To: design. From: engineering manager. Subject: walking crab kit, kick-off.

Our science-kit range needs a battery-powered walking crab that a child of six or older builds and then watches move. Teachers want it to show how a motor makes a body travel, and to give used bottle caps a second life as the crab's eyes. It has eight legs and two claws, one large and one small.

We plan 30,000 a year. We mould and press in house, have a toolroom and assembly benches, and buy from the usual trade suppliers: turned and cast parts, wire goods, sheet cutting, extrusions, rubber, wood, card, small electrics and fasteners.

What it must do:
- Travel at 10 mm/s or more on a smooth, dry indoor floor or table. It need not steer.
- Run on one AAA alkaline cell (LR03, up to 10.5 mm across and 44.5 mm long), 1.5 V, at about 0.5 W, for 2 hours. It should still move when the cell has dropped to 1.2 V.
- Let the child see what makes it move.
- Take two caps from 28 mm drinks bottles: 29.5 to 31 mm outside, walls 0.8 to 1.4 mm. Threads differ from bottle to bottle. The caps must come off again by hand.
- Go together without glue or tools, apart from an adult fitting the cell.

Limits:
- Built, it stands in a tray compartment 180 mm wide, 115 mm deep and 90 mm high.
- It weighs no more than 90 g with its cell.
- Each leg and claw stays on under a 5 N pull.
- The battery cover stays shut when prised with 30 N.
- A thumb pressing down on an eye with 30 N breaks nothing.
- It meets EN 71-1 and IEC 62115. The cell is reached only with a tool, cover screws stay with the cover, and a shorted or reversed cell does no harm.

---

**What makes it move**

One AAA cell and a six-year-old builder decide most of this. Real stepping legs come to mind first. A small 1.5 V motor turns at some 4,300 rpm under load, and two steps a second is 120 rpm, so I would need about 36:1. That means two or three gear stages, then cranks and eight pivots that a child has to line up. The other way is to shake the whole body with an off-centre weight and let it creep on springy legs. That needs one moving part and no joints in the legs. It gives up steering, which the brief allows.

The shake has to beat the toy's weight clearly, even on a tired cell. A stock 7 by 7 mm steel roller weighs 2.1 g. Set 6.1 mm off the shaft it gives 13 g mm, and its plastic carrier brings that to about 15 g mm. At 4,300 rpm (450 rad/s) the force is 15e-6 × 450² = 3.0 N, and I carry 3.1 N as the load. At 1.2 V I expect 3,500 rpm and 2 N. The toy weighs about 0.8 N, so both ends of the cell's life leave a margin.

A size 130 toy motor suits this. I estimate 0.6 mN m to keep the weight turning, against 1.8 mN m at stall. At 0.41 A it takes 0.62 W from a fresh cell, and at 1.2 V and 0.33 A it takes 0.40 W. The weight's middle stands 7 mm beyond the can's front face, so the front bush sees about 3.1 × 32/25 = 4 N. The motor's own plain bushes are the only bearings.

With the shaft lying flat, 3 N would lift the 0.8 N toy off the floor at every turn. I stand the shaft upright, so the force sweeps round level. It acts about 69 mm above the floor, so it also rocks the body and unloads the feet in turn.

**Fitting the cell beside the motor**

A cell under the motor would add its 10.5 mm and a floor to a height that is already 78 mm, which uses up the 90 mm. So the motor stands just ahead of the middle of a 56 by 57 mm box and the cell lies across the rear, high up, under a door in the roof. The cell can then be changed with the crab fully built. The switch and fuse hang in the space under the cell. The weight turns in a round turret 14 mm high. It sweeps a radius of 10.7 mm and clears the nearest screw post by 1.5 mm.

The box is two shells of clear ABS, 1.2 mm thick, so the child sees the weight spin. They part at a seam that also crosses the eye sockets, so each half draws from its mould without slides. Four round side sockets with 4 mm bores also lie on the seam.

Any play at the motor would turn the shake into rattle. The can is therefore clamped endwise between three ribs in the lower shell and a retainer cup over its front. Four crush ribs at each end stand 0.15 mm into it. The retainer is screwed to two posts in the turret.

**Wiring that stays with one shell**

Contacts, fuse, switch and motor are all fixed to the upper shell. Three 0.9 mm leads are soldered and laid with that shell upside down and open, and the lower shell closes it last. The minus spring is 0.4 mm wire at about 1.22 N/mm, squeezed 3 mm, so it presses with 3.7 N. A resettable fuse that holds 0.75 A sits above the 0.41 A running current and trips on a short beyond it. A reversed cell only turns the motor the other way.

**Blades a child can push together**

Legs, arm, claws and plate are flat PP blades 1.7 mm thick. Die-cut sheet could give the outlines, but not the ridges that steady each leg, the hooks or the rounded edges. At 240,000 legs a year, moulding pays for its tools anyway. Each slot is 0.05 mm under the plate's thickness against rattle, and a barb does the holding, 0.5 mm high on the legs. I estimate that a leg pulls off at 13 N. The rear pair reach 1.5 mm further and carry a hole as a mark.

The small claw is part of the plate. The large one cross-slots onto an arm, which pushes onto the rim as a leg does. The module drops onto the plate with a keyed 12.8 mm spigot right under the motor, and two hooks snap over ledges inside.

**Holding any bottle's cap**

A moulded bottle neck would be the obvious mount, but it fits only one thread. I grip the cap's wall instead. An acetal clip has a jaw outside the wall and two hairpin springs inside it, and takes the whole range of walls. Its channel-shaped peg, 7 by 5.5 mm, snaps into the module's front.

A 30 N thumb acts 11 mm ahead of the peg's root: 330 N mm over a section modulus of 17 mm³ is 19 MPa. With the notches at the root I allow for 45 MPa, still to be tested, against about 65 MPa yield.

**A door that keeps its screws**

Three tongues hook under the rear rim, and two M2 screws hold tabs at the front. A 30 N pull at the front rib puts about 20 N on the two screws together. Each screw has a 1.2 mm waist behind its thread and is driven once through a 1.7 mm hole, which then keeps it. It leaves its nut after 2.5 mm and has 4 mm of free lift.

**Building and opening it**

On the bench, the contacts and nuts go into the upper shell, then the motor with its retainer and weight, then the switch and fuse. The leads are soldered and the lower shell goes on with four screws from above. Soft plugs cover the two front wells. The child pushes on the legs, the module, the eyes and the claw. Service means the door; the soldered leads make anything deeper a bench job.

**Check against the brief**

- Volume, 30,000 a year: met, with moulded and stamped parts, a wound spring and bought ones.
- Speed, 10 mm/s: to be tested, with the props under the eyes in place. I expect 15 to 30 mm/s, with the crab wandering and turning.
- One AAA cell at 1.5 V: met. The cradle is 10.7 mm across for a 10.5 mm cell, and 49.3 mm between the contacts leaves a 44.5 mm cell 4.8 mm for the spring. About 0.5 W: expected as an average, 0.62 W fresh and 0.40 W at 1.2 V, with the current still to be measured.
- Two hours: to be tested. It asks about 0.37 A × 2 h = 0.74 Ah of the cell. At this drain an alkaline AAA gives roughly that only when run down to about 0.8 V, so I expect to fall short. The weight's offset must come down to cut the current, and the shake be worked out again.
- Moving at 1.2 V: to be tested, with 2 N of shake.
- Visible works: met.
- Caps: the clip's range covers the brief's. Its 0.4 mm gap opens by 0.4 to 1.0 mm for walls of 0.8 to 1.4 mm, at up to about 1.2% strain. Grip is to be tested; I expect about 5 N to pull off a 1 mm wall.
- Building without glue or tools: met by the snap joints; a six-year-old's hands are to be tested.
- Tray: met as drawn, at 162 by 102 by 78 mm. That leaves 13 mm of depth for moving the claws, and their new places must be checked against it.
- Mass, 90 g: to be weighed. About 36 g of bought parts and 43 g of made ones come to 79 g. Two props, at a guess 1.4 cm³ of ABS each, add 3 g, and I judge by the 82 g.
- 5 N pull: to be tested. I expect 13 N on a leg and about 20 N on the arm. The large claw's barb is only 0.35 mm, so it is the one to watch: its holding force has yet to be worked out, and under 5 N the barb must grow.
- Door at 30 N: to be tested. I expect about half a millimetre of lift.
- Thumb on an eye, module held in the hand: to be tested. The socket's lower lip is near the limit of ABS: it sees about 45 MPa, which is roughly the yield of the clear grade, so it must be made thicker first.
- Thumb on an eye, crab standing: missed. The upper finger of a leg's slot reaches PP's yield of about 30 MPa at 3.5 N on one foot (3.5 × 37 mm over 4.3 mm³), and the thin plate is also too weak for 30 N. Thicker blades would help, but they would stiffen the legs that the creeping relies on. So before release the lower shell must get a stiff prop under the front of each eye, clear of the floor while the body rocks but low enough to take the push before any foot sees 3.5 N. The claws must make room for the props, the large one by moving forward, and a standing crab must then take the 30 N thumb in a test. The model doesn't have these props yet, and its claws are still in their old places.
- Standards: tool access and captive screws are met in the design. A shorted and a reversed cell are to be tested, as is the whole toy to EN 71-1 and IEC 62115.

design.py (build123d, millimetres) builds the pieces and their assembly, and ends with product, the parts list, where each made piece names the folder of its shop programs. Its other words: bodies: what moves as one, the first standing still; joins: how the copies of a body hold; joints: a tree, each at 0 in the pose drawn; holds_by: the pair that keeps a setting, or hand, or load; flexible: thin and springy; stops: copies that meet at the end of a range; cables: drawn only; order: each copy with the way it comes from, and how far; show: about six seconds of the product at work; set: formed after fitting; yearly: how many are made in a year; spec: the ratings, loads, sizes and flows of such a product; turn: leaves its place by turning; drives: what moves each axis. Part 1 of 2:

FILE: design.py
"""Vibrating bottle-cap crab: slot-together blades under a module with one AAA cell, a motor and an off-centre weight."""
from functools import cache
from math import acos, atan2, cos, degrees, hypot, radians, sin, tan

from build123d import *


# ---- Blades. x runs outward from the plate's rim, y up from the plate's middle plane.
BLADE = 1.7
BLADE_EDGE = 0.4
GRIP = 0.05  # a slot or bore is this much under its mate, against rattle; barbs, rings and knurls do the holding
LEAD_IN = 0.3
HOLD_RAMP, ENTRY_RAMP, BARB_LAND = 55, 25, 0.3  # every barb lets go over the steep ramp, well short of locking itself
LEG_BARB, LEG_CATCH = 0.5, 8.9  # height, and distance from the slot's end: a leg pulls off with 13 N
CLAW_BARB, CLAW_CATCH = 0.35, 6
NOTCH_DEEP = 0.7  # what these barbs drop into
LEG_FINGER, LEG_HALF = 12, 4.7
LEG_KNEE, LEG_HOLLOW = 21.5, 11.2
LEG_FOOT, FOOT_R = (37, -27.5), 4
FINGER_R, KNEE_R, HOLLOW_R = 3.4, 4, 1.5
REAR_FOOT, LEG_HOLE = (38.5, LEG_FOOT[1]), 2.2  # the rear pair reach a little further and are marked by a hole
EJECTOR_D, EJECTOR_DEEP = 4, 0.05
THIGH_EJECTOR, REAR_EJECTOR = (4, 1.2), (35.5, -23.5)
ARM_R, ARM_CENTRE, ARM_RISE, ARM_TAIL, ARM_FINGER = 8.4, 11, 0.6, 18.3, 7  # the tail stays clear of the module's sloping base
ARM_TONGUE = 2  # the arm's lower finger runs on under the plate
RIM_LEAD_IN = 0.7  # a ramp on the rim: with its own lead-in, the short upper finger finds it 1 mm low, and the barb drops the arm 0.5
CLAW_SEAT, CLAW_LEAN, CLAW_SLOT = 13.5, 24, 4.8
RELIEF_W, RELIEF_L = 1.2, 3.5  # lets the cheeks of the arm's cross slot spring
CLAW_BACK = [(8, 18.7), (4, 19.3), (-2, 17.5), (-5.5, 11.5), (-6, 4), (-3.5, -2.5), (1, -CLAW_SLOT), (7, -5.4), (18.5, -7.3), (26, -5), (31.5, -0.3)]
CLAW_THUMB = [(27, 0.4), (23, 2)]
CLAW_MOUTH = [(19, 0.7), (16, 2.3), (15.3, 5), (17.5, 6.7), (21, 7), (24, 5.8)]
CLAW_TOOTH = [(25, 7), (30.5, 5)]
CLAW_FINGER = [(27, 10.5), (22, 14.5), (15, 18)]

# ---- Body plate
PLATE_Z = FOOT_R - LEG_FOOT[1]
PLATE_RIM = [(0, -25.7), (18, -25), (30, -22.3), (38, -16), (40.8, -7), (39, 8), (30.3, 24),
             (18, 29.3), (0, 31)]  # the rear of the rim
LEG_ROOTS = [(30.7, -22.6, -40), (40.6, -9, -11), (39.1, 8.1, 13.5), (30, 24.8, 36)]  # x, y, heading
ARM_ROOT = (-19.1, -24.7, -112)
RIDGE_W, RIDGE_H, RIDGE_GAP = 0.9, 1.1, BLADE + 0.12
FLAT_CLAW = [(17, -21, 1), (23.4, -33.4, 0.6), (3.5, -36.7, 3), (1.8, -40.4, 0.6), (12, -38.7, 0.5), (12.2, -39.9, 0.5),  # x, y, corner radius
             (2.2, -41.6, 0.6), (5.5, -44.3, 3), (37.5, -38.8, 4.5), (26.5, -19, 1)]
COLLAR_H, COLLAR_WALL = 1.3, 1.3
HOOK_X, HOOK_W, HOOK_T, HOOK_Z, HOOK_BARB = 13.4, 6, 1.6, 7.5, 0.7  # two hooks hold the module down with 24 N
HOOK_PLAY, HOOK_WINDOW = 0.1, 1.3
HOOK_LEAD, HOOK_MOUTH = 0.7, 0.8  # the entry ramp runs on across the hook's top, and the module's windows are chamfered

# ---- Module. Its origin lies on the plate's top face, in the middle of the box.
MODULE_Y = 0.5  # behind the plate's origin
WALL, RIB, DRAFT = 1.2, 1, 0.6
BOX_W, BOX_L, BOX_R, BOX_DRAFT = 56, 57, 2.5, 4
NECK_Z, LEDGE_Z, SEAM_Z, TOP_Z, TURRET_Z = 1, 10.7, 16.2, 31.2, 45.2
BROW_Z, BROW_Y = 20.5, -18.5
BASE_W, BASE_L, BASE_DRAFT, BASE_R = 52.8, 51, 40, 3
NECK_D = 32
MOTOR_Y, CELL_Y, CELL_Z = -6.5, 17.3, 24.4
TURRET_FOOT_D, TURRET_TOP_D, TURRET_R = 32.4, 27.2, 0.6
PLUG_X, PLUG_D, PLUG_H = 21.5, 6.4, 1.3
PLUG_L, PLUG_RING = 3, 0.2  # the soft plug's ring stands this far over its stem
SOCKET_Y, SOCKET_D, SOCKET_PROUD, SOCKET_BORE, SOCKET_R = 9.5, 7, 1.7, 4, 0.4
MARK_Y, UPPER_MARK, LOWER_MARK = 1.1, (19.6, 1.5), (13.9, 2.2)  # a round mark on the left wall of each shell: height, diameter
FLOOR_Z, ROOF_Z = NECK_Z + WALL, TOP_Z - WALL
SPIGOT_D, SPIGOT_L, KEY_W, KEY_H = 12.8, 3.5, 1.5, 1.4  # the keyed spigot locates the module
SCREWS = [(side * x, y, z) for x, y, z in [(PLUG_X, MOTOR_Y, 20.5), (15, CELL_Y, 12.5)] for side in (1, -1)]  # x, y, where the bosses meet
PLUGS = [(side * PLUG_X, MOTOR_Y, TOP_Z) for side in (1, -1)]
SCREW_D, SCREW_L, PILOT_D, CLEAR_D, WELL_D = 2.2, 8, 1.75, 2.4, 4.7
PILOT_FLOORS = (8.5, 3.5)  # front and rear
BOSS_D, TOWER_D, NEST, NEST_MOUTH, HEAD_SEAT = 4.4, 6.8, 1.2, 0.5, 1.5
POST_R, POST_ANGLE = 14.6, 20  # two screw posts in the turret's wall, ahead of the motor's axis
POST_Z, POST_PILOT, EAR_T, EAR_W = 21.9, 8.5, 1.6, 5.6  # the retainer's ears bear on the posts and under the door's nuts
POSTS = [(side * POST_R * cos(radians(POST_ANGLE)), MOTOR_Y - POST_R * sin(radians(POST_ANGLE))) for side in (1, -1)]
CRUSH, CRUSH_R, CRUSH_LEAD, POCKET_PLAY = 0.15, 0.6, 2.5, 0.25  # crush ribs stand this far into the motor, switch and fuse

# ---- Cell bay and door: IEC LR03 (AAA), 10.5 x 44.5 at most
CELL_D, CELL_L = 10.3, 44.3
BAY_L, BAY_W, BAY_Z = 51, 12.4, 18.6
CRADLE_X, CRADLE_D = 9, 10.7
DIP_X, DIP_W, DIP_DEEP = -20.3, 9.4, 2  # pressed down into this dip, the cell rocks on its cradle and lifts its plus end 8 mm
DOOR_GAP = 0.2
DOOR_RIB_Y, DOOR_RIB_T, DOOR_RIB_H, DOOR_RIB_L = CELL_Y - 5, 1.1, 2.5, 46.5
TAB_X, TAB_Y, TAB_D, TAB_Z, TAB_WELL, TAB_BLEND = 16.5, 6.7, 7.6, 28, 4.4, 1
TABS = [(TAB_X, TAB_Y), (-TAB_X, TAB_Y)]
TONGUES, TONGUE_L, TONGUE_T, TONGUE_PLAY = [(-17.5, 8), (0, 5), (17.5, 8)], 1.3, 1.3, 0.15  # x and width
NUT_AF, NUT_H = 4, 1.6  # ISO 4032 M2
NUT_Z, NUT_BORE = POST_Z + NUT_H + 0.2, 2.8  # the nut's face, and the free bore between it and the door
# A door screw leaves its nut after 2.5 mm and has 4 of free lift: then it turns on its waist, with its thread in the free bore.
DOOR_SCREW_D, DOOR_SCREW_L, WAIST_D, WAIST_L, KEEPER_D = 2, 8, 1.2, 5.2, 1.7  # the door's moulded hole is under the thread's size
STRIP, CONTACT_W, CONTACT_TOP = 0.3, 10, 4.8
DIMPLE_D, DIMPLE_H = 1.6, 0.8  # at most 0.5 behind the rails, so the shortest pip of IEC 60086 (0.8) bears on it
TAIL_W, TAIL_L, TAIL_HOLE, TAIL_SLOT, BARB = 2.4, 8, 1.1, 0.8, 0.25
TAIL_BEND, TAIL_R, TAIL_ANGLE = BAY_Z - CELL_Z - 0.8, 0.3, 35  # the tail is bent after fitting; its eye stands 4.6 under the floor, free for the iron
CONTACT_X = BAY_L / 2 - 0.15
GROOVE, RAIL_GAP, RAIL_T = 0.5, 8.4, 0.8
SPRING_D, SPRING_WIRE, SPRING_COILS, SPRING_FREE = 4, 0.4, 4.5, 8  # 3.7 N on the cell, 2.5 N on the shortest
SPRING_L = round(2 * (CONTACT_X - STRIP) - DIMPLE_H - CELL_L, 2)

# ---- Drive: size 130 motor, shaft up
MOTOR_D, MOTOR_FLATS, MOTOR_L, SHAFT_D, SHAFT_L = 20, 15, 25, 2, 9.5
NOSE_D, NOSE_L, HEEL_D, HEEL_L = 6, 1.6, 10, 2
KNURL_D, KNURL_L = 2.04, 4  # the straight knurl rises to 2.15, 0.2 over the carrier's bore; it is drawn plain at its mean diameter
SEAT_Z, HEEL_Z = 4.6, 1.8  # the can's rear face stands on three ribs, over a recess for its heel
TAG_X, TAG_Z, TAG_L = 3.5, SEAT_Z + 2.5, 2.5
ARMATURE_D, ARMATURE_L, ARMATURE_Z, COMMUTATOR_D = 12.6, 9, -15, 4
MOTOR_Z = SEAT_Z + MOTOR_L
POCKET_H, CAN_GRIP, CAN_RIB_X, CAN_RIB_ANGLE = 10, 4.5, 4, 35  # four crush ribs grip each end of the can over this length
CARRIER_Z, CARRIER_FLOOR, HUB_D = 32.2, 0.9, 5
SLUG_D, SLUG_H, SLUG_R, SLUG_OFFSET, WEIGHT_HEADING = 7, 7, 0.3, 6.1, 218  # DIN 5402-1 roller
SLUG_WALL, SLUG_PRESS, SLUG_VENT = 1.1, 0.1, 3
CARRIER_H = CARRIER_FLOOR + SLUG_H
# 15 g mm of unbalance. At 1.5 V the motor turns it at 4300 rpm (0.6 mN m, 0.41 A, 3.1 N); at 1.2 V at 3500 rpm (0.33 A, 2 N).
RPM, SHAKE = 4300, 3.1

# ---- Slide switch, fuse and leads: all hang under the cell bay, so that no lead crosses the seam
BAY_BASE = BAY_Z - RIB
SWITCH_W, SWITCH_L, SWITCH_H, SWITCH_Y, SWITCH_Z = 8.6, 4, 4, 23.3, 15
KNOB, KNOB_L, THROW, PIN_PITCH, SWITCH_PIN = 2, 7, 2, 2.5, 3
PIN_Y = SWITCH_Y - SWITCH_L - SWITCH_PIN
FORK_X, FORK_Y, FORK_Z, LEAD_D, FORK_PINCH = 10, 12, 13.5, 0.9, 0.2  # forks that pinch the two long leads
FUSE_D, FUSE_T, FUSE_PITCH, FUSE_WIRE, FUSE_Y, FUSE_Z, FUSE_RIB_ANGLE = 6.9, 3, 5.1, 0.5, 12.6, SWITCH_Z + 0.38, 27

# ---- Eyes: caps for a PCO 1881 neck (thread 27.4, pitch 2.7)
CAP_D, CAP_BORE, CAP_H, CAP_TOP, CAP_R, CAP_BAND = 30.6, 28.5, 14.3, 1.1, 1.6, 3
CAP_RIBS, CAP_RIB_H, CAP_RIB_R, CAP_DRAFT = 60, 0.24, 1, 1.1
THREAD_PITCH, THREAD_H, THREAD_Z, THREAD_TURNS = 2.7, 0.7, 5, 2
SEAL_D, SEAL_H = 21.8, 2
EYE_X, EYE_Y, EYE_Z, EYE_DROOP = 15.5, -32.4, 29, 9  # the middle of the cap's rim
CLIP_ARC, CLIP_WEB, CLIP_JAW, CLIP_REACH, JAW_TAPER, JAW_R = 66, 1.5, 1.4, 10.5, 2, 3
KEEL_R, KEEL_L = 18.2, 9  # two keels under the jaw carry a push on the eye into the peg's cheeks
WEB_R, WEB_RIB_Y, WEB_RIB_W, WEB_RIB_H = 6.6, 2.7, 2.4, 1.4  # inside the cap, the web and two ribs on it carry the springs
# Two hairpin springs press the cap's wall on the jaw; they take walls of 0.8 to 1.4 and caps of 29.5 to 31.
# On a wall of 1 mm each presses with 6 N, at 0.7 % of strain, and the cap pulls off with 5 N.
HAIRPIN_FROM, HAIRPIN_ARC, HAIRPIN_R, HAIRPIN_T, HAIRPIN_H = 18.5, 21.5, 8.3, 1.5, 9.6
JAW_GAP, BITE_Z, JAW_LEAD_IN = 0.4, 2.4, 1.2  # as moulded, before the wall spreads them
# A thumb's 30 N on an eye puts 45 MPa on the peg, and as much on the lower lip of its socket.
PEG_TOP, PEG_W, PEG_H, PEG_WALL, PEG_PLAY = 11, 7, 5.5, 1.4, 0.05  # the peg is a channel, its top this far from the cap's axis
LATCH_W, LATCH_L, LATCH_T, LATCH_BARB, LATCH_SQUEEZE = 2.4, 9, 1.8, 0.5, 0.1  # a barbed finger in the channel, which presses on its saddle

UP = (Align.CENTER, Align.CENTER, Align.MIN)
DOWN = (Align.CENTER, Align.CENTER, Align.MAX)


def lean(height, angle):
    return height * tan(radians(angle))


def level(z):
    return Plane.XY.offset(z)


def tangent(point, centre, radius, side):
    """Where a line from the point touches the circle."""
    dx, dy = point[0] - centre[0], point[1] - centre[1]
    angle = atan2(dy, dx) + side * acos(radius / hypot(dx, dy))
    return centre[0] + radius * cos(angle), centre[1] + radius * sin(angle)


def corner(sketch, point):
    return sketch.vertices().sort_by_distance((*point, 0))[0]


def rims(part):
    """The edges of the top and the bottom face."""
    faces = part.faces().sort_by(Axis.Z)
    return faces[0].edges() + faces[-1].edges()


def barb(start, height):
    """Corners of a barb, as (along its arm, off its arm): holding ramp, land, entry ramp."""
    crest = start + lean(height, 90 - HOLD_RAMP)
    return [(start, 0), (crest, height), (crest + BARB_LAND, height), (crest + BARB_LAND + lean(height, 90 - ENTRY_RAMP), 0)]


def notch(start):
    """The notch in a blade's lower face, along +x, that a barb drops into."""
    with BuildPart() as room:
        with BuildSketch(Plane.XZ):
            Polygon(*[(along, off - BLADE / 2) for along, off in barb(start, NOTCH_DEEP)], align=None)
        extrude(amount=RIDGE_GAP / 2, both=True)
    return room.part


def grip_slot(upper):
    """The slot that takes the plate: open at -x with a lead-in, ending in a round relief at the origin; a barb stands on the lower finger."""
    half, flare = (BLADE - GRIP) / 2, 2 * LEAD_IN
    with BuildSketch() as slot:
        Polygon((0, half), (flare - upper, half), (-upper - flare, half + flare), (-LEG_FINGER - flare - 0.1, half + flare),
                (-LEG_FINGER - flare, -half - flare), (flare - LEG_FINGER, -half),
                *[(-along, off - half) for along, off in reversed(barb(LEG_CATCH, LEG_BARB))], (0, -half), align=None)
        Circle(half)
    return slot.sketch


def motor_outline(play):
    with BuildSketch() as outline:
        Circle(MOTOR_D / 2 + play)
        Rectangle(2 * MOTOR_D, MOTOR_FLATS + 2 * play, mode=Mode.INTERSECT)
    return outline.sketch


def spigot_outline(less=0.0):
    with BuildSketch() as outline:
        Circle((SPIGOT_D - less) / 2)
        Rectangle(KEY_W + 2 * less, SPIGOT_D / 2 + KEY_H + 2 * less, align=(Align.CENTER, Align.MIN))
    return outline.sketch


def root_places():
    """Where each leg stands on the rim: left and right in turn, from the front."""
    return [Location((side * x, y, 0), (0, 0, 90 + side * (heading - 90))) for x, y, heading in LEG_ROOTS for side in (1, -1)]


ARM_PLACE = Location((*ARM_ROOT[:2], 0), (0, 0, ARM_ROOT[2]))


def eye_place(side):
    """The middle of an eye's rim: z points out of the wall and a little down, x toward the clip."""
    return Pos(side * EYE_X, EYE_Y, EYE_Z) * Rot(90 + EYE_DROOP, 0, 0) * Rot(0, 0, -90)


# ---------------------------------------------------------------- blades

def leg_blade(foot, ejector, marked):
    """Thigh with its slot and a tapered shin; marked is the face that the ejectors press on."""
    knee, hollow = (LEG_KNEE, LEG_HALF), (LEG_HOLLOW, -LEG_HALF)
    top, bottom = (-LEG_FINGER, LEG_HALF), (-LEG_FINGER, -LEG_HALF)
    with BuildPart() as leg:
        with BuildSketch() as outline:
            with BuildLine():
                shin = Polyline(tangent(knee, foot, FOOT_R, -1), knee, top, bottom, hollow, tangent(hollow, foot, FOOT_R, 1))
                TangentArc(shin @ 1, shin @ 0, tangent=shin % 1)
            make_face()
            for point, radius in [(knee, KNEE_R), (hollow, HOLLOW_R), (top, FINGER_R), (bottom, FINGER_R)]:
                fillet(corner(outline, point), radius)
        extrude(amount=BLADE / 2, both=True)
        fillet(rims(leg), BLADE_EDGE)
        extrude(grip_slot(LEG_FINGER), BLADE, both=True, mode=Mode.SUBTRACT)
        with Locations(*[(x, y, marked * BLADE / 2) for x, y in (THIGH_EJECTOR, ejector)]):
            Cylinder(EJECTOR_D / 2, 2 * EJECTOR_DEEP, mode=Mode.SUBTRACT)
    return leg.part


def make_leg():
    return leg_blade(LEG_FOOT, LEG_FOOT, -1)


def make_rear_leg():
    with BuildPart() as leg:
        add(leg_blade(REAR_FOOT, REAR_EJECTOR, 1))
        with Locations(REAR_FOOT):
            Hole(LEG_HOLE / 2)
    return leg.part


def make_claw_arm():
    with BuildPart() as arm:
        with BuildSketch() as outline:
            with Locations((ARM_CENTRE, ARM_RISE)):
                Ellipse(ARM_TAIL, ARM_R)
                Rectangle(ARM_CENTRE + ARM_FINGER, 3 * ARM_R, align=(Align.MAX, Align.CENTER), mode=Mode.INTERSECT)
                Circle(ARM_R)
            fillet(outline.vertices().group_by(Axis.X)[0].sort_by(Axis.Y)[-1], 1.2)
            Rectangle(LEG_FINGER, BLADE / 2 + ARM_TONGUE, align=(Align.MAX, Align.MAX))
            fillet(corner(outline, (-LEG_FINGER, -BLADE / 2 - ARM_TONGUE)), 1)
            fillet(corner(outline, (1 - ARM_FINGER, -BLADE / 2 - ARM_TONGUE)), 3)
        extrude(amount=BLADE / 2, both=True)
        fillet(rims(arm), BLADE_EDGE)
        with BuildSketch():
            add(grip_slot(ARM_FINGER))
            with Locations(Location((CLAW_SEAT, 0, 0), -CLAW_LEAN)):  # cross slot: a lead-in on its outer cheek, a barb on its inner one
                half = (BLADE - GRIP) / 2
                Polygon((-half, 0), (half, 0), (half, CLAW_CATCH + 0.5), (half + 2, CLAW_CATCH + 2.5), (half, 2 * ARM_R), (-half, 2 * ARM_R),
                        *[(off - half, along) for along, off in reversed(barb(CLAW_CATCH, CLAW_BARB))], align=None)
                SlotOverall(2 * RELIEF_L, RELIEF_W, rotation=90)
        extrude(amount=BLADE, both=True, mode=Mode.SUBTRACT)
    return arm.part


def make_raised_claw():
    with BuildPart() as claw:
        with BuildSketch() as outline:
            with BuildLine():
                Spline(*CLAW_BACK)
                Spline(CLAW_BACK[-1], *CLAW_THUMB)
                Spline(CLAW_THUMB[-1], *CLAW_MOUTH)
                Polyline(CLAW_MOUTH[-1], *CLAW_TOOTH)
                Spline(CLAW_TOOTH[-1], *CLAW_FINGER, CLAW_BACK[0])
            make_face()
            fillet(outline.vertices(), 0.6)
        extrude(amount=BLADE / 2, both=True)
        fillet(rims(claw), BLADE_EDGE)
        with BuildSketch():  # cross slot for the arm, with a lead-in
            half, mouth = (BLADE - GRIP) / 2, -CLAW_SLOT
            Polygon((half, 0), (-half, 0), (-half, mouth + 1.2), (-half - 2 * LEAD_IN, mouth - 1), (half + 2 * LEAD_IN, mouth - 1), (half, mouth + 1.2), align=None)
        extrude(amount=BLADE, both=True, mode=Mode.SUBTRACT)
        add(notch(CLAW_CATCH), rotation=(0, 0, 90), mode=Mode.SUBTRACT)
    return claw.part


def hook(window=False):
    """The hook at +x, standing on the plate's top face; or the room under its barb, down through the plate."""
    start = HOOK_Z - lean(HOOK_PLAY, 90 - HOLD_RAMP)
    tooth = [(HOOK_X + off, along) for along, off in barb(start, HOOK_BARB)]
    top, foot = tooth[-1][1] + lean(HOOK_LEAD, 90 - ENTRY_RAMP), HOOK_X - lean(start + BLADE, DRAFT)
    with BuildPart() as arm:
        with BuildSketch(Plane.XZ) as side:
            if window:
                Polygon((foot, -BLADE), (foot + HOOK_WINDOW, -BLADE), tooth[1], tooth[0], align=None)
            else:
                back = foot - HOOK_T
                Polygon((back - 1, -BLADE), (foot, -BLADE), *tooth[:-1], (HOOK_X - HOOK_LEAD, top), (back + lean(top, 2), top), (back, 0), (back - 1, 0), align=None)
                fillet(corner(side, (back, 0)), 0.6)
        extrude(amount=HOOK_W, both=True)
        with BuildSketch(level(-BLADE)):
            Rectangle(4 * HOOK_X, HOOK_W)
        extrude(amount=top + 2 * BLADE, taper=DRAFT, mode=Mode.INTERSECT)
    return arm.part


HOOKS = [Location((0, MODULE_Y, BLADE / 2), (0, 0, angle)) for angle in (0, 180)]


def make_body_plate():
    seats = [(place, LEG_FINGER) for place in root_places()] + [(ARM_PLACE, ARM_FINGER)]
    with BuildPart() as claw:
        with BuildSketch() as outline:
            Polygon(*[(x, y) for x, y, _ in FLAT_CLAW], align=None)
            for x, y, radius in FLAT_CLAW:
                fillet(corner(outline, (x, y)), radius)
        extrude(amount=BLADE / 2, both=True)
        fillet(rims(claw), BLADE_EDGE)
    with BuildPart() as plate:
        with BuildSketch():
            with BuildLine():
                Spline(*PLATE_RIM, *[(-x, y) for x, y in PLATE_RIM[-2:0:-1]], periodic=True)
            make_face()
        extrude(amount=BLADE / 2, both=True)
        fillet(rims(plate), BLADE_EDGE)
        add(claw.part)
        for place, length in seats:  # a pair of ridges on each face steadies each blade
            with BuildPart(mode=Mode.PRIVATE) as ridges:
                with GridLocations(0, RIDGE_GAP + RIDGE_W, 1, 2):
                    Box(length, RIDGE_W, BLADE + 2 * RIDGE_H, align=(Align.MAX, Align.CENTER, Align.CENTER))
                fillet(ridges.edges().filter_by(Axis.X), 0.3)
                Box(length / 2, RIDGE_GAP + RIDGE_W, BLADE, align=(Align.MAX, Align.CENTER, Align.CENTER))
            with Locations(place):
                add(ridges.part)
                Box(4, RIDGE_GAP, 2 * BLADE, align=(Align.MIN, Align.CENTER, Align.CENTER), mode=Mode.SUBTRACT)
                add(notch(LEG_CATCH), rotation=(0, 0, 180), mode=Mode.SUBTRACT)
        with BuildSketch(Plane(ARM_PLACE * Rot(90, 0, 0))):  # the ramp for the claw arm, between its ridges
            Polygon((-2 * RIM_LEAD_IN, BLADE / 2), (0, BLADE / 2 - RIM_LEAD_IN), (0, BLADE / 2), align=None)
        extrude(amount=RIDGE_GAP / 2, both=True, mode=Mode.SUBTRACT)
        with Locations(*HOOKS):
            add(hook())
            add(hook(window=True), mode=Mode.SUBTRACT)
        seat = Pos(0, MODULE_Y + MOTOR_Y)  # collar for the module's spigot
        with BuildSketch(level(-BLADE / 2)):
            with Locations(seat):
                Circle(SPIGOT_D / 2 + COLLAR_WALL)
                Rectangle(KEY_W + 2 * COLLAR_WALL, SPIGOT_D / 2 + KEY_H + COLLAR_WALL, align=(Align.CENTER, Align.MIN))
        extrude(amount=-COLLAR_H)
        extrude(seat * spigot_outline(GRIP), 2 * BLADE, both=True, mode=Mode.SUBTRACT)
        with Locations(seat * Pos(0, 0, BLADE / 2)):
            Cone(SPIGOT_D / 2 - GRIP, SPIGOT_D / 2 + LEAD_IN, LEAD_IN + GRIP, align=DOWN, mode=Mode.SUBTRACT)
    return plate.part


# ---------------------------------------------------------------- module

@cache
def upper_body(inset=0.0):
    """Box with its sloping brow, and the turret; with an inset, the room inside."""
    brow_foot = -BOX_L / 2 + lean(BROW_Z - SEAM_Z, BOX_DRAFT)
    brow = Plane((0, brow_foot, BROW_Z), z_dir=(0, BROW_Z - TOP_Z, BROW_Y - brow_foot))
    slope = (TURRET_FOOT_D - TURRET_TOP_D) / 2 / (TURRET_Z - TOP_Z)
    with BuildPart() as turret:
        with Locations((0, MOTOR_Y, BROW_Z)):
            Cone(TURRET_FOOT_D / 2 + slope * (TOP_Z - BROW_Z) - inset, TURRET_TOP_D / 2 + slope * inset - inset, TURRET_Z - BROW_Z - inset, align=UP)
        fillet(turret.edges().group_by(Axis.Z)[-1], TURRET_R / (2 if inset else 1))
    with BuildPart() as body:
        with BuildSketch(level(SEAM_Z)):
            Rectangle(BOX_W - 2 * inset, BOX_L - 2 * inset)
        extrude(amount=TOP_Z - SEAM_Z - inset, taper=BOX_DRAFT)
        split(bisect_by=brow.offset(-inset), keep=Keep.BOTTOM)
        fillet([edge for edge in body.edges() if edge.center().Z > SEAM_Z + 1], BOX_R - inset)
        add(turret.part)
    return body.part


def side_sockets(diameter, keep):
    """The half sockets on both side walls; the seam splits them."""
    rim = diameter == SOCKET_D
    sunk = WALL / 2 if rim else 1.5 * WALL  # a rim ends in the wall, a bore passes through it
    with BuildPart() as sockets:
        for side in (1, -1):
            with BuildSketch(Plane.YZ.offset(side * (BOX_W / 2 - sunk))):
                with Locations((SOCKET_Y, SEAM_Z), (-SOCKET_Y, SEAM_Z)):
                    Circle(diameter / 2)
            extrude(amount=side * (SOCKET_PROUD + sunk))
        if rim:
            ends = sockets.edges().group_by(Axis.X)
            fillet(ends[0] + ends[-1], SOCKET_R)
        split(bisect_by=level(SEAM_Z), keep=keep)
    return sockets.part


def wall_mark(z, diameter):
    """A round mark in the left wall; its floor stands upright, so that it draws."""
    with BuildPart() as mark:
        with BuildSketch(Plane.YZ.offset(BOX_W / 2 - lean(abs(z - SEAM_Z) + diameter / 2 + 0.2, BOX_DRAFT))):
            with Locations((MARK_Y, z)):
                Circle(diameter / 2)
        extrude(amount=WALL)
    return mark.part


def front_bores():
    """Sockets for the eye pegs, through wall and saddle. Their sides are upright and the seam crosses both, so each half draws straight."""
    with BuildPart() as bores:
        for side in (1, -1):
            with BuildSketch(Plane(eye_place(side)).offset(-CLIP_WEB)):
                with Locations((PEG_TOP + PEG_H / 2, 0)):
                    Rectangle(PEG_H + PEG_PLAY, 2 * PEG_W)
            extrude(amount=-LATCH_L - 2, taper=DRAFT)
        with BuildSketch(level(SEAM_Z)):
            with Locations((EYE_X, EYE_Y), (-EYE_X, EYE_Y)):
                Rectangle(PEG_W + 2 * PEG_PLAY, 4 * LATCH_L)
        extrude(amount=PEG_H, both=True, taper=DRAFT, mode=Mode.INTERSECT)
    return bores.part


def saddles():
    """Behind each front socket stands a cross wall on two ribs, which bears the peg's end and catches its barb."""
    back = (eye_place(1) * Pos(PEG_TOP, 0, -CLIP_WEB - LATCH_L)).position.Y
    with BuildSketch(level(SEAM_Z)) as walls:
        with Locations((EYE_X, back), (-EYE_X, back)):
            Rectangle(PEG_W + 2 * RIB + 0.6, LATCH_L, align=(Align.CENTER, Align.MAX))
            with Locations((0, -WALL)):
                Rectangle(PEG_W + 0.6, LATCH_L, align=(Align.CENTER, Align.MAX), mode=Mode.SUBTRACT)
    return walls.sketch


def tab_outline(gap):
    """The door's two tabs, blended into its front edge; with a gap, their seats, and with a wall as well, what lies round these."""
    half, edge = TAB_D / 2 + gap, CELL_Y - BAY_W / 2 + DOOR_GAP - gap - TAB_Y
    with BuildSketch() as tab:
        Circle(half)
        Rectangle(2 * half, edge + gap + 0.8, align=(Align.CENTER, Align.MIN))
        if gap < TAB_BLEND:
            with Locations((0, edge)):
                Rectangle(TAB_D + 3 * TAB_BLEND, gap + 0.8, align=(Align.CENTER, Align.MIN))
            fillet([corner(tab, (side * half, edge)) for side in (1, -1)], TAB_BLEND - gap)
    with BuildSketch() as tabs:
        with Locations(*TABS):
            add(tab.sketch)
    return tabs.sketch


def crush_rib(length, lead=CRUSH_LEAD):
    """A round rib that stands on z = 0 and ends in a cone, which leads the part in."""
    with BuildPart() as rib:
        top = CRUSH_R - lean(length / 2, DRAFT)
        Cone(2 * CRUSH_R - top, top, length, align=UP)
        with Locations((0, 0, length)):
            Cone(top, 0.15, lead, align=UP)
    return rib.part


def can_ribs():
    """Where the crush ribs stand round the motor's axis: two on the front flat, and two that push the can against these."""
    flat, reach = MOTOR_FLATS / 2 + CRUSH_R - CRUSH, MOTOR_D / 2 + CRUSH_R - CRUSH
    return [(side * x, y) for x, y in [(CAN_RIB_X, -flat), (reach * cos(radians(CAN_RIB_ANGLE)), reach * sin(radians(CAN_RIB_ANGLE)))] for side in (1, -1)]


def dip_outline(more):
    with BuildSketch() as dip:
        with Locations((DIP_X - more, CELL_Y)):
            Rectangle(-DIP_X - CRADLE_X - RIB + 2 * more, DIP_W + 2 * more, align=(Align.MIN, Align.CENTER))
    return dip.sketch


@cache
def bay_room():
    """All that opens upward: cell bay with its dip, seats of the door's tabs, screw wells and the slots for the contacts' tails."""
    with BuildPart() as room:
        with BuildSketch(level(TOP_Z)):
            with Locations((0, CELL_Y)):
                Rectangle(BAY_L, BAY_W)
        extrude(amount=BAY_Z - TOP_Z, taper=DRAFT)
        extrude(level(BAY_Z) * dip_outline(0), -DIP_DEEP, taper=1)
        extrude(level(TOP_Z) * tab_outline(DOOR_GAP), TAB_Z - TOP_Z, taper=1)
        with Locations(*[(x, y, TAB_Z) for x, y in TABS]):
            Cone(NUT_BORE / 2, NUT_BORE / 2 + lean(TAB_Z - NUT_Z, DRAFT), TAB_Z - NUT_Z, align=DOWN)
            Cone(NUT_BORE / 2, NUT_BORE / 2 + LEAD_IN, LEAD_IN, align=DOWN)
        with Locations(*[(side * (CONTACT_X - TAIL_SLOT / 2), CELL_Y, BAY_Z) for side in (1, -1)]):
            Box(TAIL_SLOT, TAIL_W + 0.6, RIB, align=DOWN)
        for x, y, z in SCREWS:
            deep = (TOP_Z - PLUG_L if y == MOTOR_Y else BAY_Z) - z - HEAD_SEAT
            with Locations((x, y, z)):
                Cylinder(CLEAR_D / 2, HEAD_SEAT, align=UP)
            with Locations((x, y, z + HEAD_SEAT)):
                Cone(WELL_D / 2 - lean(deep, DRAFT), WELL_D / 2, deep, align=UP)
        with Locations(*PLUGS):
            Cylinder(WELL_D / 2, PLUG_L, align=DOWN)
    return room.part


def wiring_seats():
    """Under the cell bay: the switch's pocket, the fuse's seat and the two lead forks."""
    hang, rim, rib_off = level(BAY_BASE), SWITCH_Z - SWITCH_H / 2 + 0.2, CRUSH_R - CRUSH
    back, wide = SWITCH_Y - SWITCH_L, SWITCH_W + 2 * POCKET_PLAY
    with BuildPart() as fork:
        with BuildSketch(hang):
            Rectangle(1, LEAD_D + 2 * WALL)
        extrude(amount=FORK_Z - 2 - BAY_BASE, taper=DRAFT)
        with BuildSketch(level(FORK_Z + 0.6)):
            Rectangle(2 * WALL, LEAD_D - FORK_PINCH)
        extrude(amount=-3, taper=-1, mode=Mode.SUBTRACT)
        chamfer(fork.edges().group_by(Axis.Z)[0].filter_by(Axis.X).sort_by(Axis.Y)[1:3], LEAD_IN)
    with BuildPart() as seats:
        with BuildSketch(hang):  # ribs at the sides centre the switch, those behind push its face against the front wall
            with Locations((0, SWITCH_Y + RIB)):
                Rectangle(wide + 2 * RIB, SWITCH_L + POCKET_PLAY + 2 * RIB, align=(Align.CENTER, Align.MAX))
            with Locations((0, SWITCH_Y)):
                Rectangle(wide, SWITCH_L + POCKET_PLAY, align=(Align.CENTER, Align.MAX), mode=Mode.SUBTRACT)
                Rectangle(2 * PIN_PITCH + 1.3, 4 * SWITCH_L, mode=Mode.SUBTRACT)
        extrude(amount=rim - BAY_BASE, taper=DRAFT)
        with BuildSketch(level(rim)):  # lead-in
            with Locations((0, SWITCH_Y + LEAD_IN)):
                Rectangle(wide + 2 * LEAD_IN, SWITCH_L + POCKET_PLAY + 2 * LEAD_IN, align=(Align.CENTER, Align.MAX))
        extrude(amount=1, taper=30, mode=Mode.SUBTRACT)
        with Locations((0, back + SWITCH_L / 2, BAY_BASE)):
            Box(SWITCH_W - 3, RIB, BAY_BASE - SWITCH_Z - SWITCH_H / 2, align=DOWN)
        ribs = [(SWITCH_W / 2 + rib_off, back + SWITCH_L / 2), (SWITCH_W / 2 - 0.5, back - rib_off)]
        with Locations(*[(side * x, y, BAY_BASE) for x, y in ribs for side in (1, -1)]):
            add(crush_rib(SWITCH_H - 1, 1), rotation=(180, 0, 0))
        reach = FUSE_D / 2 + rib_off
        across, along = 2 * reach * cos(radians(FUSE_RIB_ANGLE)), 2 * reach * sin(radians(FUSE_RIB_ANGLE))
        with BuildSketch(hang):  # two cheeks with two ribs each grip the rim of the fuse, which lies on a pad
            with Locations((FUSE_PITCH / 2, FUSE_Y)):
                with GridLocations(FUSE_D + 2 * POCKET_PLAY + RIB - 0.2, 0, 2, 1):
                    Rectangle(RIB, along + 0.6)
        extrude(amount=rim - BAY_BASE, taper=DRAFT)
        with Locations((FUSE_PITCH / 2, FUSE_Y, BAY_BASE)):
            with GridLocations(across, along, 2, 2):
                add(crush_rib(FUSE_T + 0.2, 1), rotation=(180, 0, 0))
            Box(RIB, 3, BAY_BASE - FUSE_Z - FUSE_T / 2, align=DOWN)
        with Locations((FORK_X, FORK_Y), (-FORK_X, FORK_Y)):
            add(fork.part)
    return seats.part


def make_upper_shell():
    with BuildPart() as inside:
        with BuildSketch(level(BAY_BASE)):  # walls of the bay
            with Locations((0, CELL_Y)):
                Rectangle(BOX_W, BAY_W + 2 * RIB - 2 * lean(TOP_Z - BAY_BASE, DRAFT))
        extrude(amount=TOP_Z - BAY_BASE, taper=-DRAFT)
        extrude(level(TAB_Z - RIB) * tab_outline(DOOR_GAP + RIB), TOP_Z - TAB_Z + RIB, taper=-1)
        with Locations(*[(x, y, POST_Z) for x, y in TABS]):  # nut holders
            Cone(NUT_AF / 2 + RIB + 0.1, NUT_AF / 2 + RIB + 0.1 + lean(TAB_Z - POST_Z, DRAFT), TAB_Z - POST_Z, align=UP)
        with Locations(*[(x, y, POST_Z) for x, y in POSTS]):  # posts in the turret's wall
            Cone(BOSS_D / 2, BOSS_D / 2 + lean(TURRET_Z - POST_Z, DRAFT), TURRET_Z - POST_Z, align=UP)
        extrude(saddles(), TOP_Z - SEAM_Z, taper=-DRAFT)
        add(upper_body(WALL / 2), mode=Mode.INTERSECT)
        extrude(level(BAY_BASE) * dip_outline(RIB), -DIP_DEEP, taper=1)
        for x, y, z in SCREWS:  # towers round the screw wells
            high = (ROOF_Z if y == MOTOR_Y else BAY_BASE) + 0.5 - z + NEST
            with Locations((x, y, z - NEST)):
                Cone(TOWER_D / 2, TOWER_D / 2 + lean(high, DRAFT), high, align=UP)
        with BuildSketch(level(ROOF_Z)):  # windows for the door's tongues
            for x, width in TONGUES:
                with Locations((x, CELL_Y + BAY_W / 2 + 0.6)):
                    Rectangle(width + 0.6, 2)
        extrude(amount=BAY_BASE - ROOF_Z - 1, taper=-DRAFT, mode=Mode.SUBTRACT)
        add(wiring_seats())
    with BuildPart() as fittings:  # cradles for the cell and rails for the contacts, which also carry the door
        with BuildSketch(level(ROOF_Z)):
            with Locations((CRADLE_X, CELL_Y), (-CRADLE_X, CELL_Y)):
                Rectangle(RIB, BAY_W + 0.4)
            for end in (1, -1):
                for side in (1, -1):
                    face, back, edge = BAY_L / 2 + 0.3, CONTACT_X - GROOVE - 0.1, BAY_W / 2 + 0.2
                    groove = CONTACT_W / 2 + BARB + 0.05
                    rail = [(face, edge), (back - RAIL_T, edge), (back - RAIL_T, RAIL_GAP / 2), (back, RAIL_GAP / 2), (back, groove), (face, groove)]
                    Polygon(*[(end * x, CELL_Y + side * y) for x, y in rail[::end * side]], align=None)
        extrude(amount=BAY_Z - ROOF_Z - 0.2, taper=-DRAFT)
        with BuildSketch(Plane.YZ):
            with Locations((CELL_Y, CELL_Z + (CRADLE_D - CELL_D) / 2)):
                Circle(CRADLE_D / 2)
                Polygon((CRADLE_D / 2, 0), (CRADLE_D / 2 + 0.1, 8), (-CRADLE_D / 2 - 0.1, 8), (-CRADLE_D / 2, 0), align=None)
            with Locations((CELL_Y, ROOF_Z - DOOR_RIB_H - 0.1)):  # room for the door's rib
                Rectangle(BAY_W, BAY_W, align=(Align.MAX, Align.MIN))
        extrude(amount=CRADLE_X + RIB, both=True, mode=Mode.SUBTRACT)
    with BuildPart() as shell:
        add(upper_body())
        add(side_sockets(SOCKET_D, Keep.TOP))
        add(upper_body(WALL), mode=Mode.SUBTRACT)
        add(inside.part)
        add(bay_room(), mode=Mode.SUBTRACT)
        add(fittings.part)
        add(side_sockets(SOCKET_BORE - GRIP, Keep.TOP), mode=Mode.SUBTRACT)
        add(front_bores(), mode=Mode.SUBTRACT)
        add(wall_mark(*UPPER_MARK), mode=Mode.SUBTRACT)
        with BuildSketch(level(NUT_Z)):
            with Locations(*TABS):
                RegularPolygon((NUT_AF - GRIP) / 2, 6, major_radius=False)
        extrude(amount=POST_Z - NUT_Z, mode=Mode.SUBTRACT)
        with Locations(*SCREWS):
            Cone(BOSS_D / 2 + NEST_MOUTH, BOSS_D / 2 + 0.1, NEST, align=DOWN, mode=Mode.SUBTRACT)
        with Locations(*[(x, y, POST_Z) for x, y in POSTS]):
            Cone(PILOT_D / 2, PILOT_D / 2 - lean(POST_PILOT, DRAFT), POST_PILOT, align=UP, mode=Mode.SUBTRACT)
            Cone(SCREW_D / 2 + 0.1, PILOT_D / 2, 0.5, align=UP, mode=Mode.SUBTRACT)
    return shell.part


@cache
def lower_body(inset=0.0):
    """Tray on its tapered base; with an inset, the room inside."""
    less = 2 * (inset / cos(radians(BASE_DRAFT)) - lean(inset, BASE_DRAFT))
    with BuildPart() as base:
        with BuildSketch(level(LEDGE_Z + inset)):
            Rectangle(BASE_W - less, BASE_L - less)
        extrude(amount=NECK_Z - LEDGE_Z, taper=BASE_DRAFT)
        fillet(base.edges().group_by(Axis.Z)[1], BASE_R - inset)
        fillet(base.edges().group_by(Axis.Z)[0], 0.8)
    with BuildPart() as body:
        with BuildSketch(level(SEAM_Z)):
            RectangleRounded(BOX_W - 2 * inset, BOX_L - 2 * inset, BOX_R - inset)
        extrude(amount=LEDGE_Z + inset - SEAM_Z, taper=BOX_DRAFT)
        fillet(body.edges().group_by(Axis.Z)[0], 0.3 if inset else 1.1)
        add(base.part)
    return body.part


def switch_notch():
    with BuildPart() as notch:
        with BuildSketch(level(SEAM_Z)):
            with Locations((0, BOX_L / 2)):
                Rectangle(KNOB + THROW + 1, 2 * WALL + 1)
        extrude(amount=SWITCH_Z - KNOB / 2 - 0.3 - SEAM_Z, taper=1)
    return notch.part


def hook_windows(mouth=0.0):
    """The two windows in the floor; or, with a mouth, their chamfers underneath."""
    with BuildPart() as windows:
        with BuildSketch(level(NECK_Z + HOOK_MOUTH)):
            with PolarLocations(HOOK_X + HOOK_PLAY - lean(HOOK_Z - FLOOR_Z, DRAFT), 2):
                Rectangle(HOOK_T + HOOK_BARB + 0.1, HOOK_W + 0.6, align=(Align.MAX, Align.CENTER))
        extrude(amount=-mouth or WALL - HOOK_MOUTH, taper=-40 if mouth else 0)
    return windows.part


def make_lower_shell():
    motor = Pos(0, MOTOR_Y)
    with BuildPart() as pocket:  # motor pocket with a lead-in, seat ribs and crush ribs, open toward the tags
        extrude(level(FLOOR_Z) * motor_outline(POCKET_PLAY + RIB + 0.2), POCKET_H, taper=DRAFT)
        extrude(level(FLOOR_Z) * motor_outline(POCKET_PLAY), POCKET_H, taper=-DRAFT, mode=Mode.SUBTRACT)
        extrude(level(FLOOR_Z + POCKET_H) * motor_outline(POCKET_PLAY + 0.7), -2, taper=25, mode=Mode.SUBTRACT)
        with BuildSketch(level(FLOOR_Z)):
            with Locations((0, MOTOR_FLATS / 2)):
                Rectangle(2 * TAG_X + 3.5, 6)
        extrude(amount=POCKET_H, taper=-DRAFT, mode=Mode.SUBTRACT)
        with BuildSketch(level(SEAT_Z)):
            with PolarLocations(MOTOR_D / 2 - 1.2, 2):
                Rectangle(4, 0.9)
            with Locations((0, -MOTOR_FLATS / 2 + 0.5)):
                Rectangle(0.9, 2.4)
        extrude(amount=FLOOR_Z - SEAT_Z, taper=-DRAFT)
        with Locations(*[(x, y, FLOOR_Z) for x, y in can_ribs()]):
            add(crush_rib(SEAT_Z + CAN_GRIP - FLOOR_Z))
    with BuildPart() as inside:
        for x, y, z in SCREWS:
            with Locations((x, y, z)):  # screw bosses, which nest in the towers of the upper shell
                Cone(BOSS_D / 2 + lean(z - NECK_Z, DRAFT), BOSS_D / 2, z - NECK_Z, align=DOWN)
        extrude(saddles(), NECK_Z - SEAM_Z, taper=-DRAFT)
        with BuildSketch(level(HOOK_Z)):  # ledges for the plate's hooks
            with PolarLocations(HOOK_X + HOOK_PLAY + RIB / 2, 2):
                Rectangle(RIB, HOOK_W + 0.4)
        extrude(amount=NECK_Z - HOOK_Z, taper=-DRAFT)
        with BuildSketch(level(SWITCH_Z - SWITCH_H / 2)):  # two ribs keep the switch up in its pocket
            with Locations((1.8, SWITCH_Y - SWITCH_L + 0.3), (-1.8, SWITCH_Y - SWITCH_L + 0.3)):
                Rectangle(0.9, 2 * SWITCH_L + 1, align=(Align.CENTER, Align.MIN))
        extrude(amount=NECK_Z - SWITCH_Z + SWITCH_H / 2, taper=-DRAFT)
        with BuildPart(mode=Mode.INTERSECT):
            add(lower_body(WALL / 2))
            with Locations((0, 0, SEAM_Z)):
                Box(BOX_W, BOX_L, TOP_Z, align=UP)
    with BuildPart() as neck:
        with BuildSketch(Plane.XZ):
            outer = NECK_D / 2
            Polygon((outer - RIB, 0), (outer - 0.1, 0), (outer, NECK_Z), (outer - RIB - 0.1, NECK_Z), align=None)
        revolve(axis=Axis.Z)
        extrude(motor * spigot_outline(), NECK_Z, taper=-3)
        extrude(motor * spigot_outline(), 1 - SPIGOT_L)
        extrude(level(1 - SPIGOT_L) * motor * spigot_outline(), -1, taper=15)
    with BuildPart() as shell:
        add(lower_body())
        add(side_sockets(SOCKET_D, Keep.BOTTOM))
        add(lower_body(WALL), mode=Mode.SUBTRACT)
        add(inside.part)
        add(neck.part)
        with Locations(motor):
            add(pocket.part)
        with Locations((0, MOTOR_Y, FLOOR_Z)):  # room for the motor's heel
            Cylinder(HEEL_D / 2 + POCKET_PLAY, FLOOR_Z - HEEL_Z, align=DOWN, mode=Mode.SUBTRACT)
        with Locations((0, MOTOR_Y, -SPIGOT_L)):  # the spigot is cored out
            Cone(SPIGOT_D / 2 - WALL, SPIGOT_D / 2 - WALL - 0.1, SPIGOT_L + HEEL_Z - WALL, align=UP, mode=Mode.SUBTRACT)
        add(hook_windows(), mode=Mode.SUBTRACT)
        add(hook_windows(HOOK_MOUTH), mode=Mode.SUBTRACT)
        for x, y, z in SCREWS:
            deep = z - (PILOT_FLOORS[0] if y == MOTOR_Y else PILOT_FLOORS[1])
            with Locations((x, y, z)):
                Cone(PILOT_D / 2 - lean(deep, DRAFT), PILOT_D / 2, deep, align=DOWN, mode=Mode.SUBTRACT)
                Cone(PILOT_D / 2, SCREW_D / 2 + 0.1, 0.5, align=DOWN, mode=Mode.SUBTRACT)
        add(side_sockets(SOCKET_BORE - GRIP, Keep.BOTTOM), mode=Mode.SUBTRACT)
        add(front_bores(), mode=Mode.SUBTRACT)
        add(switch_notch(), mode=Mode.SUBTRACT)
        add(wall_mark(*LOWER_MARK), mode=Mode.SUBTRACT)
    return shell.part


def make_screw_plug():
    """Soft plug for a front screw well, which a fingernail lifts out; the underside of its head lies on z = 0."""
    with BuildPart() as plug:
        Cylinder(PLUG_D / 2, PLUG_H, align=UP)
        fillet(plug.edges().group_by(Axis.Z)[-1], 0.5)
        Cylinder((WELL_D + GRIP) / 2, PLUG_L - 0.2, align=DOWN)
        chamfer(plug.edges().group_by(Axis.Z)[0], LEAD_IN)
        with Locations((0, 0, -PLUG_L / 2)):
            Torus(WELL_D / 2 - 2 * PLUG_RING, 3 * PLUG_RING)
        Cone(WELL_D / 2 - RIB + 0.05, WELL_D / 2 - RIB - 0.05, PLUG_L - 0.2, align=DOWN, mode=Mode.SUBTRACT)
    return plug.part


def make_battery_door():
    """Held at five places: three tongues under the rear rim, and a screw in each tab."""
    rear = CELL_Y + BAY_W / 2 - DOOR_GAP
    with BuildPart() as door:
        with BuildSketch(level(TOP_Z)):
            with Locations((0, CELL_Y)):
                RectangleRounded(BAY_L - 2 * DOOR_GAP, BAY_W - 2 * DOOR_GAP, 0.5)
        extrude(amount=-WALL, taper=3)
        extrude(level(TOP_Z) * tab_outline(0), TAB_Z - TOP_Z, taper=3)
        with BuildSketch(level(ROOF_Z)):  # rib along the front edge
            with Locations((0, DOOR_RIB_Y)):
                Rectangle(DOOR_RIB_L, DOOR_RIB_T)
        extrude(amount=-DOOR_RIB_H, taper=1)
        for x, width in TONGUES:  # they hook under the roof
            with Locations((x, rear - 2, ROOF_Z)):
                Box(width, 1.9, 0.5, align=(Align.CENTER, Align.MIN, Align.MAX))
            with Locations((x, rear - 2, ROOF_Z - TONGUE_PLAY)):
                Box(width, TONGUE_L + 2, TONGUE_T, align=(Align.CENTER, Align.MIN, Align.MAX))
        with Locations(*[(x, y, TOP_Z) for x, y in TABS]):  # each screw is driven once through its narrow hole, which then keeps it by the waist
            CounterBoreHole(KEEPER_D / 2, TAB_WELL / 2, TOP_Z - TAB_Z - WALL)
    return door.part


def make_motor_retainer():
    """A cup over the motor's front, screwed to the turret's posts; its two ribbed arms back the door's nuts."""
    foot, ears = POST_Z - EAR_T, [(x, y - MOTOR_Y) for x, y in POSTS + TABS]
    with BuildPart() as gusset:
        with BuildSketch(Plane.XZ):
            Polygon((MOTOR_D / 2, POST_Z), (hypot(*ears[2]) - NUT_AF + 0.4, POST_Z), (MOTOR_D / 2, MOTOR_Z - 1), align=None)
        extrude(amount=WALL, both=True)
        with BuildSketch(level(POST_Z)):
            Rectangle(BOX_W, WALL)
        extrude(amount=MOTOR_Z - POST_Z, taper=DRAFT, mode=Mode.INTERSECT)
    with BuildPart() as retainer:
        extrude(level(foot) * motor_outline(POCKET_PLAY + RIB + 0.2), MOTOR_Z + RIB - foot, taper=DRAFT)
        fillet(retainer.edges().group_by(Axis.Z)[-1], 0.6)
        for ear in ears:
            with BuildSketch(level(foot)):
                SlotCenterPoint((ear[0] * 0.7, ear[1] * 0.7), ear, EAR_W)
            extrude(amount=EAR_T, taper=1)
        with Locations(*[Rot(0, 0, degrees(atan2(y, x))) for x, y in ears[2:]]):
            add(gusset.part)
        extrude(level(MOTOR_Z) * motor_outline(POCKET_PLAY), foot - MOTOR_Z, taper=-DRAFT, mode=Mode.SUBTRACT)
        extrude(level(foot) * motor_outline(POCKET_PLAY + 0.5), 1, taper=30, mode=Mode.SUBTRACT)
        with Locations(*[(x, y, MOTOR_Z) for x, y in can_ribs()]):
            add(crush_rib(CAN_GRIP + 0.8), rotation=(180, 0, 0))
        with Locations((0, 0, MOTOR_Z + RIB)):
            Hole(NOSE_D / 2 + 0.15)
        with Locations(*[(x, y, POST_Z) for x, y in ears]):
            Hole(CLEAR_D / 2)
    return retainer.part

def make_weight_carrier():
    hub, cup = HUB_D / 2, SLUG_D / 2 + SLUG_WALL
    flank = acos((hub - cup) / SLUG_OFFSET)
    with BuildPart() as carrier:
        with BuildSketch(level(CARRIER_H)):
            with BuildLine():
                near, far = (hub * cos(flank), hub * sin(flank)), (SLUG_OFFSET + cup * cos(flank), cup * sin(flank))
                ThreePointArc(near, (-hub, 0), (near[0], -near[1]))
                Line((near[0], -near[1]), (far[0], -far[1]))
                ThreePointArc((far[0], -far[1]), (SLUG_OFFSET + cup, 0), far)
                Line(far, near)
            make_face()
        extrude(amount=-CARRIER_H, taper=DRAFT)
        Cylinder((SHAFT_D - GRIP) / 2, CARRIER_H, align=UP, mode=Mode.SUBTRACT)
        Cone(SHAFT_D / 2 + LEAD_IN, SHAFT_D / 2 - GRIP, LEAD_IN + GRIP, align=UP, mode=Mode.SUBTRACT)
        with Locations((SLUG_OFFSET, 0, CARRIER_H)):  # the slug is pressed down onto the pocket's floor, which is vented
            CounterBoreHole(SLUG_VENT / 2, (SLUG_D - SLUG_PRESS) / 2, SLUG_H)
            Cone((SLUG_D - SLUG_PRESS) / 2, (SLUG_D - SLUG_PRESS) / 2 + LEAD_IN, 2 * LEAD_IN, align=DOWN, mode=Mode.SUBTRACT)
    return carrier.part


def contact_outline():
    """The flat of a contact, about the cell's axis: plate with a barb on each edge, and the solder tail."""
    half, foot = CONTACT_W / 2, BAY_Z - CELL_Z
    side = [(TAIL_W / 2, foot - TAIL_L, 0.6), (TAIL_W / 2, foot, 0.2), (half, foot, 0.6), (half, foot + 1.5, 0), (half + BARB, foot + 2.5, 0),
            (half + BARB, foot + 3.2, 0), (half, foot + 3.4, 0), (half, CONTACT_TOP, 0.6)]
    return side + [(-x, y, r) for x, y, r in reversed(side)]


TAIL_EYE = (0, BAY_Z - CELL_Z - TAIL_L + TAIL_W / 2)
TAIL_ARC = radians(TAIL_ANGLE) * (TAIL_R + STRIP / 2)
TAIL_AXIS = Axis((0, TAIL_BEND, STRIP + TAIL_R), (-1, 0, 0))
TAIL_PLACE = Pos(TAIL_AXIS.position) * Rot(-TAIL_ANGLE, 0, 0) * Pos(-TAIL_AXIS.position) * Pos(0, TAIL_ARC, 0)


def contact_blank():
    with BuildPart() as contact:
        with BuildSketch() as flat:
            Polygon(*[(x, y) for x, y, _ in contact_outline()], align=None)
            for x, y, radius in contact_outline():
                if radius:
                    fillet(corner(flat, (x, y)), radius)
            with Locations(TAIL_EYE):
                Circle(TAIL_HOLE / 2, mode=Mode.SUBTRACT)
        extrude(amount=STRIP)
        with Locations((0, 0, STRIP)):
            Cone(DIMPLE_D / 2 + DIMPLE_H, DIMPLE_D / 2, DIMPLE_H, align=UP)
        Cone(DIMPLE_D / 2 + DIMPLE_H, DIMPLE_D / 2, DIMPLE_H, align=UP, mode=Mode.SUBTRACT)
    return contact.part


def make_contact_plate():
    with BuildPart() as tail:
        add(contact_blank())
        split(bisect_by=Plane.XZ.offset(TAIL_ARC - TAIL_BEND))
    with BuildPart() as contact:
        add(contact_blank())
        split(bisect_by=Plane.XZ.offset(-TAIL_BEND), keep=Keep.BOTTOM)
        revolve(contact.faces().sort_by(Axis.Y)[0], TAIL_AXIS, TAIL_ANGLE)
        add(TAIL_PLACE * tail.part)
    return contact.part


def make_cell_spring():
    with BuildPart() as spring:
        Cylinder(SPRING_D / 2, SPRING_L, align=UP)
        Hole(SPRING_D / 2 - SPRING_WIRE)
    return spring.part


# ---------------------------------------------------------------- eyes

def sector(start, arc, taper):
    """A wedge about the cap's axis that stands on the back of the clip's web, and narrows upward."""
    with BuildPart() as wedge:
        with BuildSketch(level(-CLIP_WEB)):
            Polygon((0, 0), *[(CAP_D * cos(radians(a)), CAP_D * sin(radians(a))) for a in (start, start + arc)], align=None)
        extrude(amount=CAP_H, taper=taper)
    return wedge.part


def hairpin(room=False):
    """The spring at +y: it rises from the web, bends over and comes back to bite the cap's plain band; or the room in it and under it, down through the web."""
    bite, leg = CAP_D / 2 - JAW_GAP, HAIRPIN_R + HAIRPIN_T
    bend, tip = 0.6, BITE_Z - 0.8
    middle, top = leg + bend, HAIRPIN_H - HAIRPIN_T - bend
    root, knee = (leg - lean(top + CLIP_WEB, DRAFT), -CLIP_WEB), (bite - JAW_LEAD_IN, BITE_Z + lean(JAW_LEAD_IN, 90 - ENTRY_RAMP))
    inner = [(middle + bend, top), (knee[0] - HAIRPIN_T + 0.1, knee[1] - 0.5), (bite - HAIRPIN_T, tip), (bite - 0.2, tip), (bite, BITE_Z - 0.4)]
    with BuildPart() as spring:
        with BuildSketch(Plane.XZ):
            with BuildLine():
                ThreePointArc((leg, top), (middle, top + bend), inner[0])
                if room:
                    Polyline(*inner, (CAP_D / 2 + 0.04, inner[-1][1]), (CAP_D / 2 + 0.08, -CLIP_WEB), root, (leg, top))
                else:
                    Polyline(*inner, (bite, BITE_Z), knee, (2 * middle - HAIRPIN_R, top))
                    ThreePointArc((2 * middle - HAIRPIN_R, top), (middle, HAIRPIN_H), (HAIRPIN_R, top))
                    Polyline((HAIRPIN_R, top), (root[0] - HAIRPIN_T - 0.2, -CLIP_WEB), root, (leg, top))
            make_face()
        revolve(axis=Axis.Z, revolution_arc=CLIP_ARC)
        add(sector(HAIRPIN_FROM, HAIRPIN_ARC, DRAFT), mode=Mode.INTERSECT)
    return spring.part


def latch(room=False):
    """The barbed finger in the peg's channel; or the room over it, which opens through the web."""
    root, press = -CLIP_WEB, PEG_TOP - LATCH_SQUEEZE
    tooth = [(press - off, root - along) for along, off in barb(LATCH_L, LATCH_BARB)]
    tip = tooth[-1][1] - lean(LEAD_IN, 90 - ENTRY_RAMP)
    with BuildPart() as finger:
        with BuildSketch(Plane.XZ):
            if room:
                Polygon((PEG_TOP + 0.1, 0), (PEG_TOP + 0.1, root), tooth[0], tooth[1], (tooth[1][0] - 0.5, tooth[1][1]), (tooth[1][0] - 0.8, 0), align=None)
            else:
                Polygon((PEG_TOP + 0.1, root), *tooth[:-1], (press + LEAD_IN, tip), (press + LATCH_T - 0.2, tip), (PEG_TOP + LATCH_T + 0.1, root), align=None)
        extrude(amount=LATCH_W, both=True)
        with BuildSketch(level(0)):
            Rectangle(2 * CAP_D, LATCH_W)
        extrude(amount=tip, taper=DRAFT, mode=Mode.INTERSECT)
    return finger.part


HAIRPINS = [Rot(0, 0, 0), Rot(0, 0, -2 * HAIRPIN_FROM - HAIRPIN_ARC)]


def make_cap_clip():
    """About the cap's axis, with the cap's rim on z = 0; jaw and peg lie along +x."""
    outer, draft = CAP_D / 2, lean(CLIP_REACH, DRAFT)
    with BuildPart() as jaw:
        with BuildSketch(Plane.XZ.rotated((0, 0, -CLIP_ARC))):  # the jaw on its web, which lies behind the rim
            Polygon((WEB_R - 0.05, -CLIP_WEB), (outer + CLIP_JAW + 0.1, -CLIP_WEB), (outer + CLIP_JAW - 0.05, CLIP_REACH), (outer + draft, CLIP_REACH),
                    (outer, 0), (WEB_R, 0), align=None)
        revolve(axis=Axis.Z, revolution_arc=2 * CLIP_ARC)
        add(sector(-CLIP_ARC / 2, CLIP_ARC, JAW_TAPER), mode=Mode.INTERSECT)
        fillet(jaw.edges().group_by(Axis.Z)[-1].sort_by(SortBy.LENGTH)[:2], JAW_R)
    with BuildPart() as keels:
        with BuildSketch(Plane.XZ):
            Polygon((outer + 0.3, -CLIP_WEB), (KEEL_R, -CLIP_WEB), (KEEL_R - 0.1, 1), (outer + 0.6, KEEL_L), (outer + 0.3, KEEL_L), align=None)
        extrude(amount=PEG_W, both=True)
        with BuildSketch(level(-CLIP_WEB)):
            with GridLocations(0, PEG_W - PEG_WALL, 1, 2):
                Rectangle(2 * CAP_D, PEG_WALL + 0.1)
        extrude(amount=CLIP_REACH + CLIP_WEB, taper=DRAFT, mode=Mode.INTERSECT)
    with BuildPart() as peg:
        with BuildSketch(level(-CLIP_WEB)):
            with Locations((PEG_TOP, 0)):
                Rectangle(PEG_H, PEG_W, align=(Align.MIN, Align.CENTER))
        extrude(amount=-LATCH_L - 2, taper=DRAFT)
        chamfer(peg.edges().group_by(Axis.Z)[0], 0.5)
        with BuildSketch(level(-CLIP_WEB)):
            with Locations((PEG_TOP + PEG_H - PEG_WALL, 0)):
                Rectangle(PEG_H, PEG_W - 2 * PEG_WALL, align=(Align.MAX, Align.CENTER))
        extrude(amount=-LATCH_L - 2, taper=-DRAFT, mode=Mode.SUBTRACT)
    with BuildPart() as clip:
        add(jaw.part)
        add(keels.part)
        add(peg.part)
        with BuildSketch():
            with Locations((WEB_R, WEB_RIB_Y), (WEB_R, -WEB_RIB_Y)):
                Rectangle(PEG_TOP + 1.2 - WEB_R, WEB_RIB_W, align=(Align.MIN, Align.CENTER))
        extrude(amount=WEB_RIB_H, taper=2)
        with Locations(*HAIRPINS):
            add(hairpin(room=True), mode=Mode.SUBTRACT)
            add(hairpin())
        add(latch(room=True), mode=Mode.SUBTRACT)
        add(latch())
    return clip.part
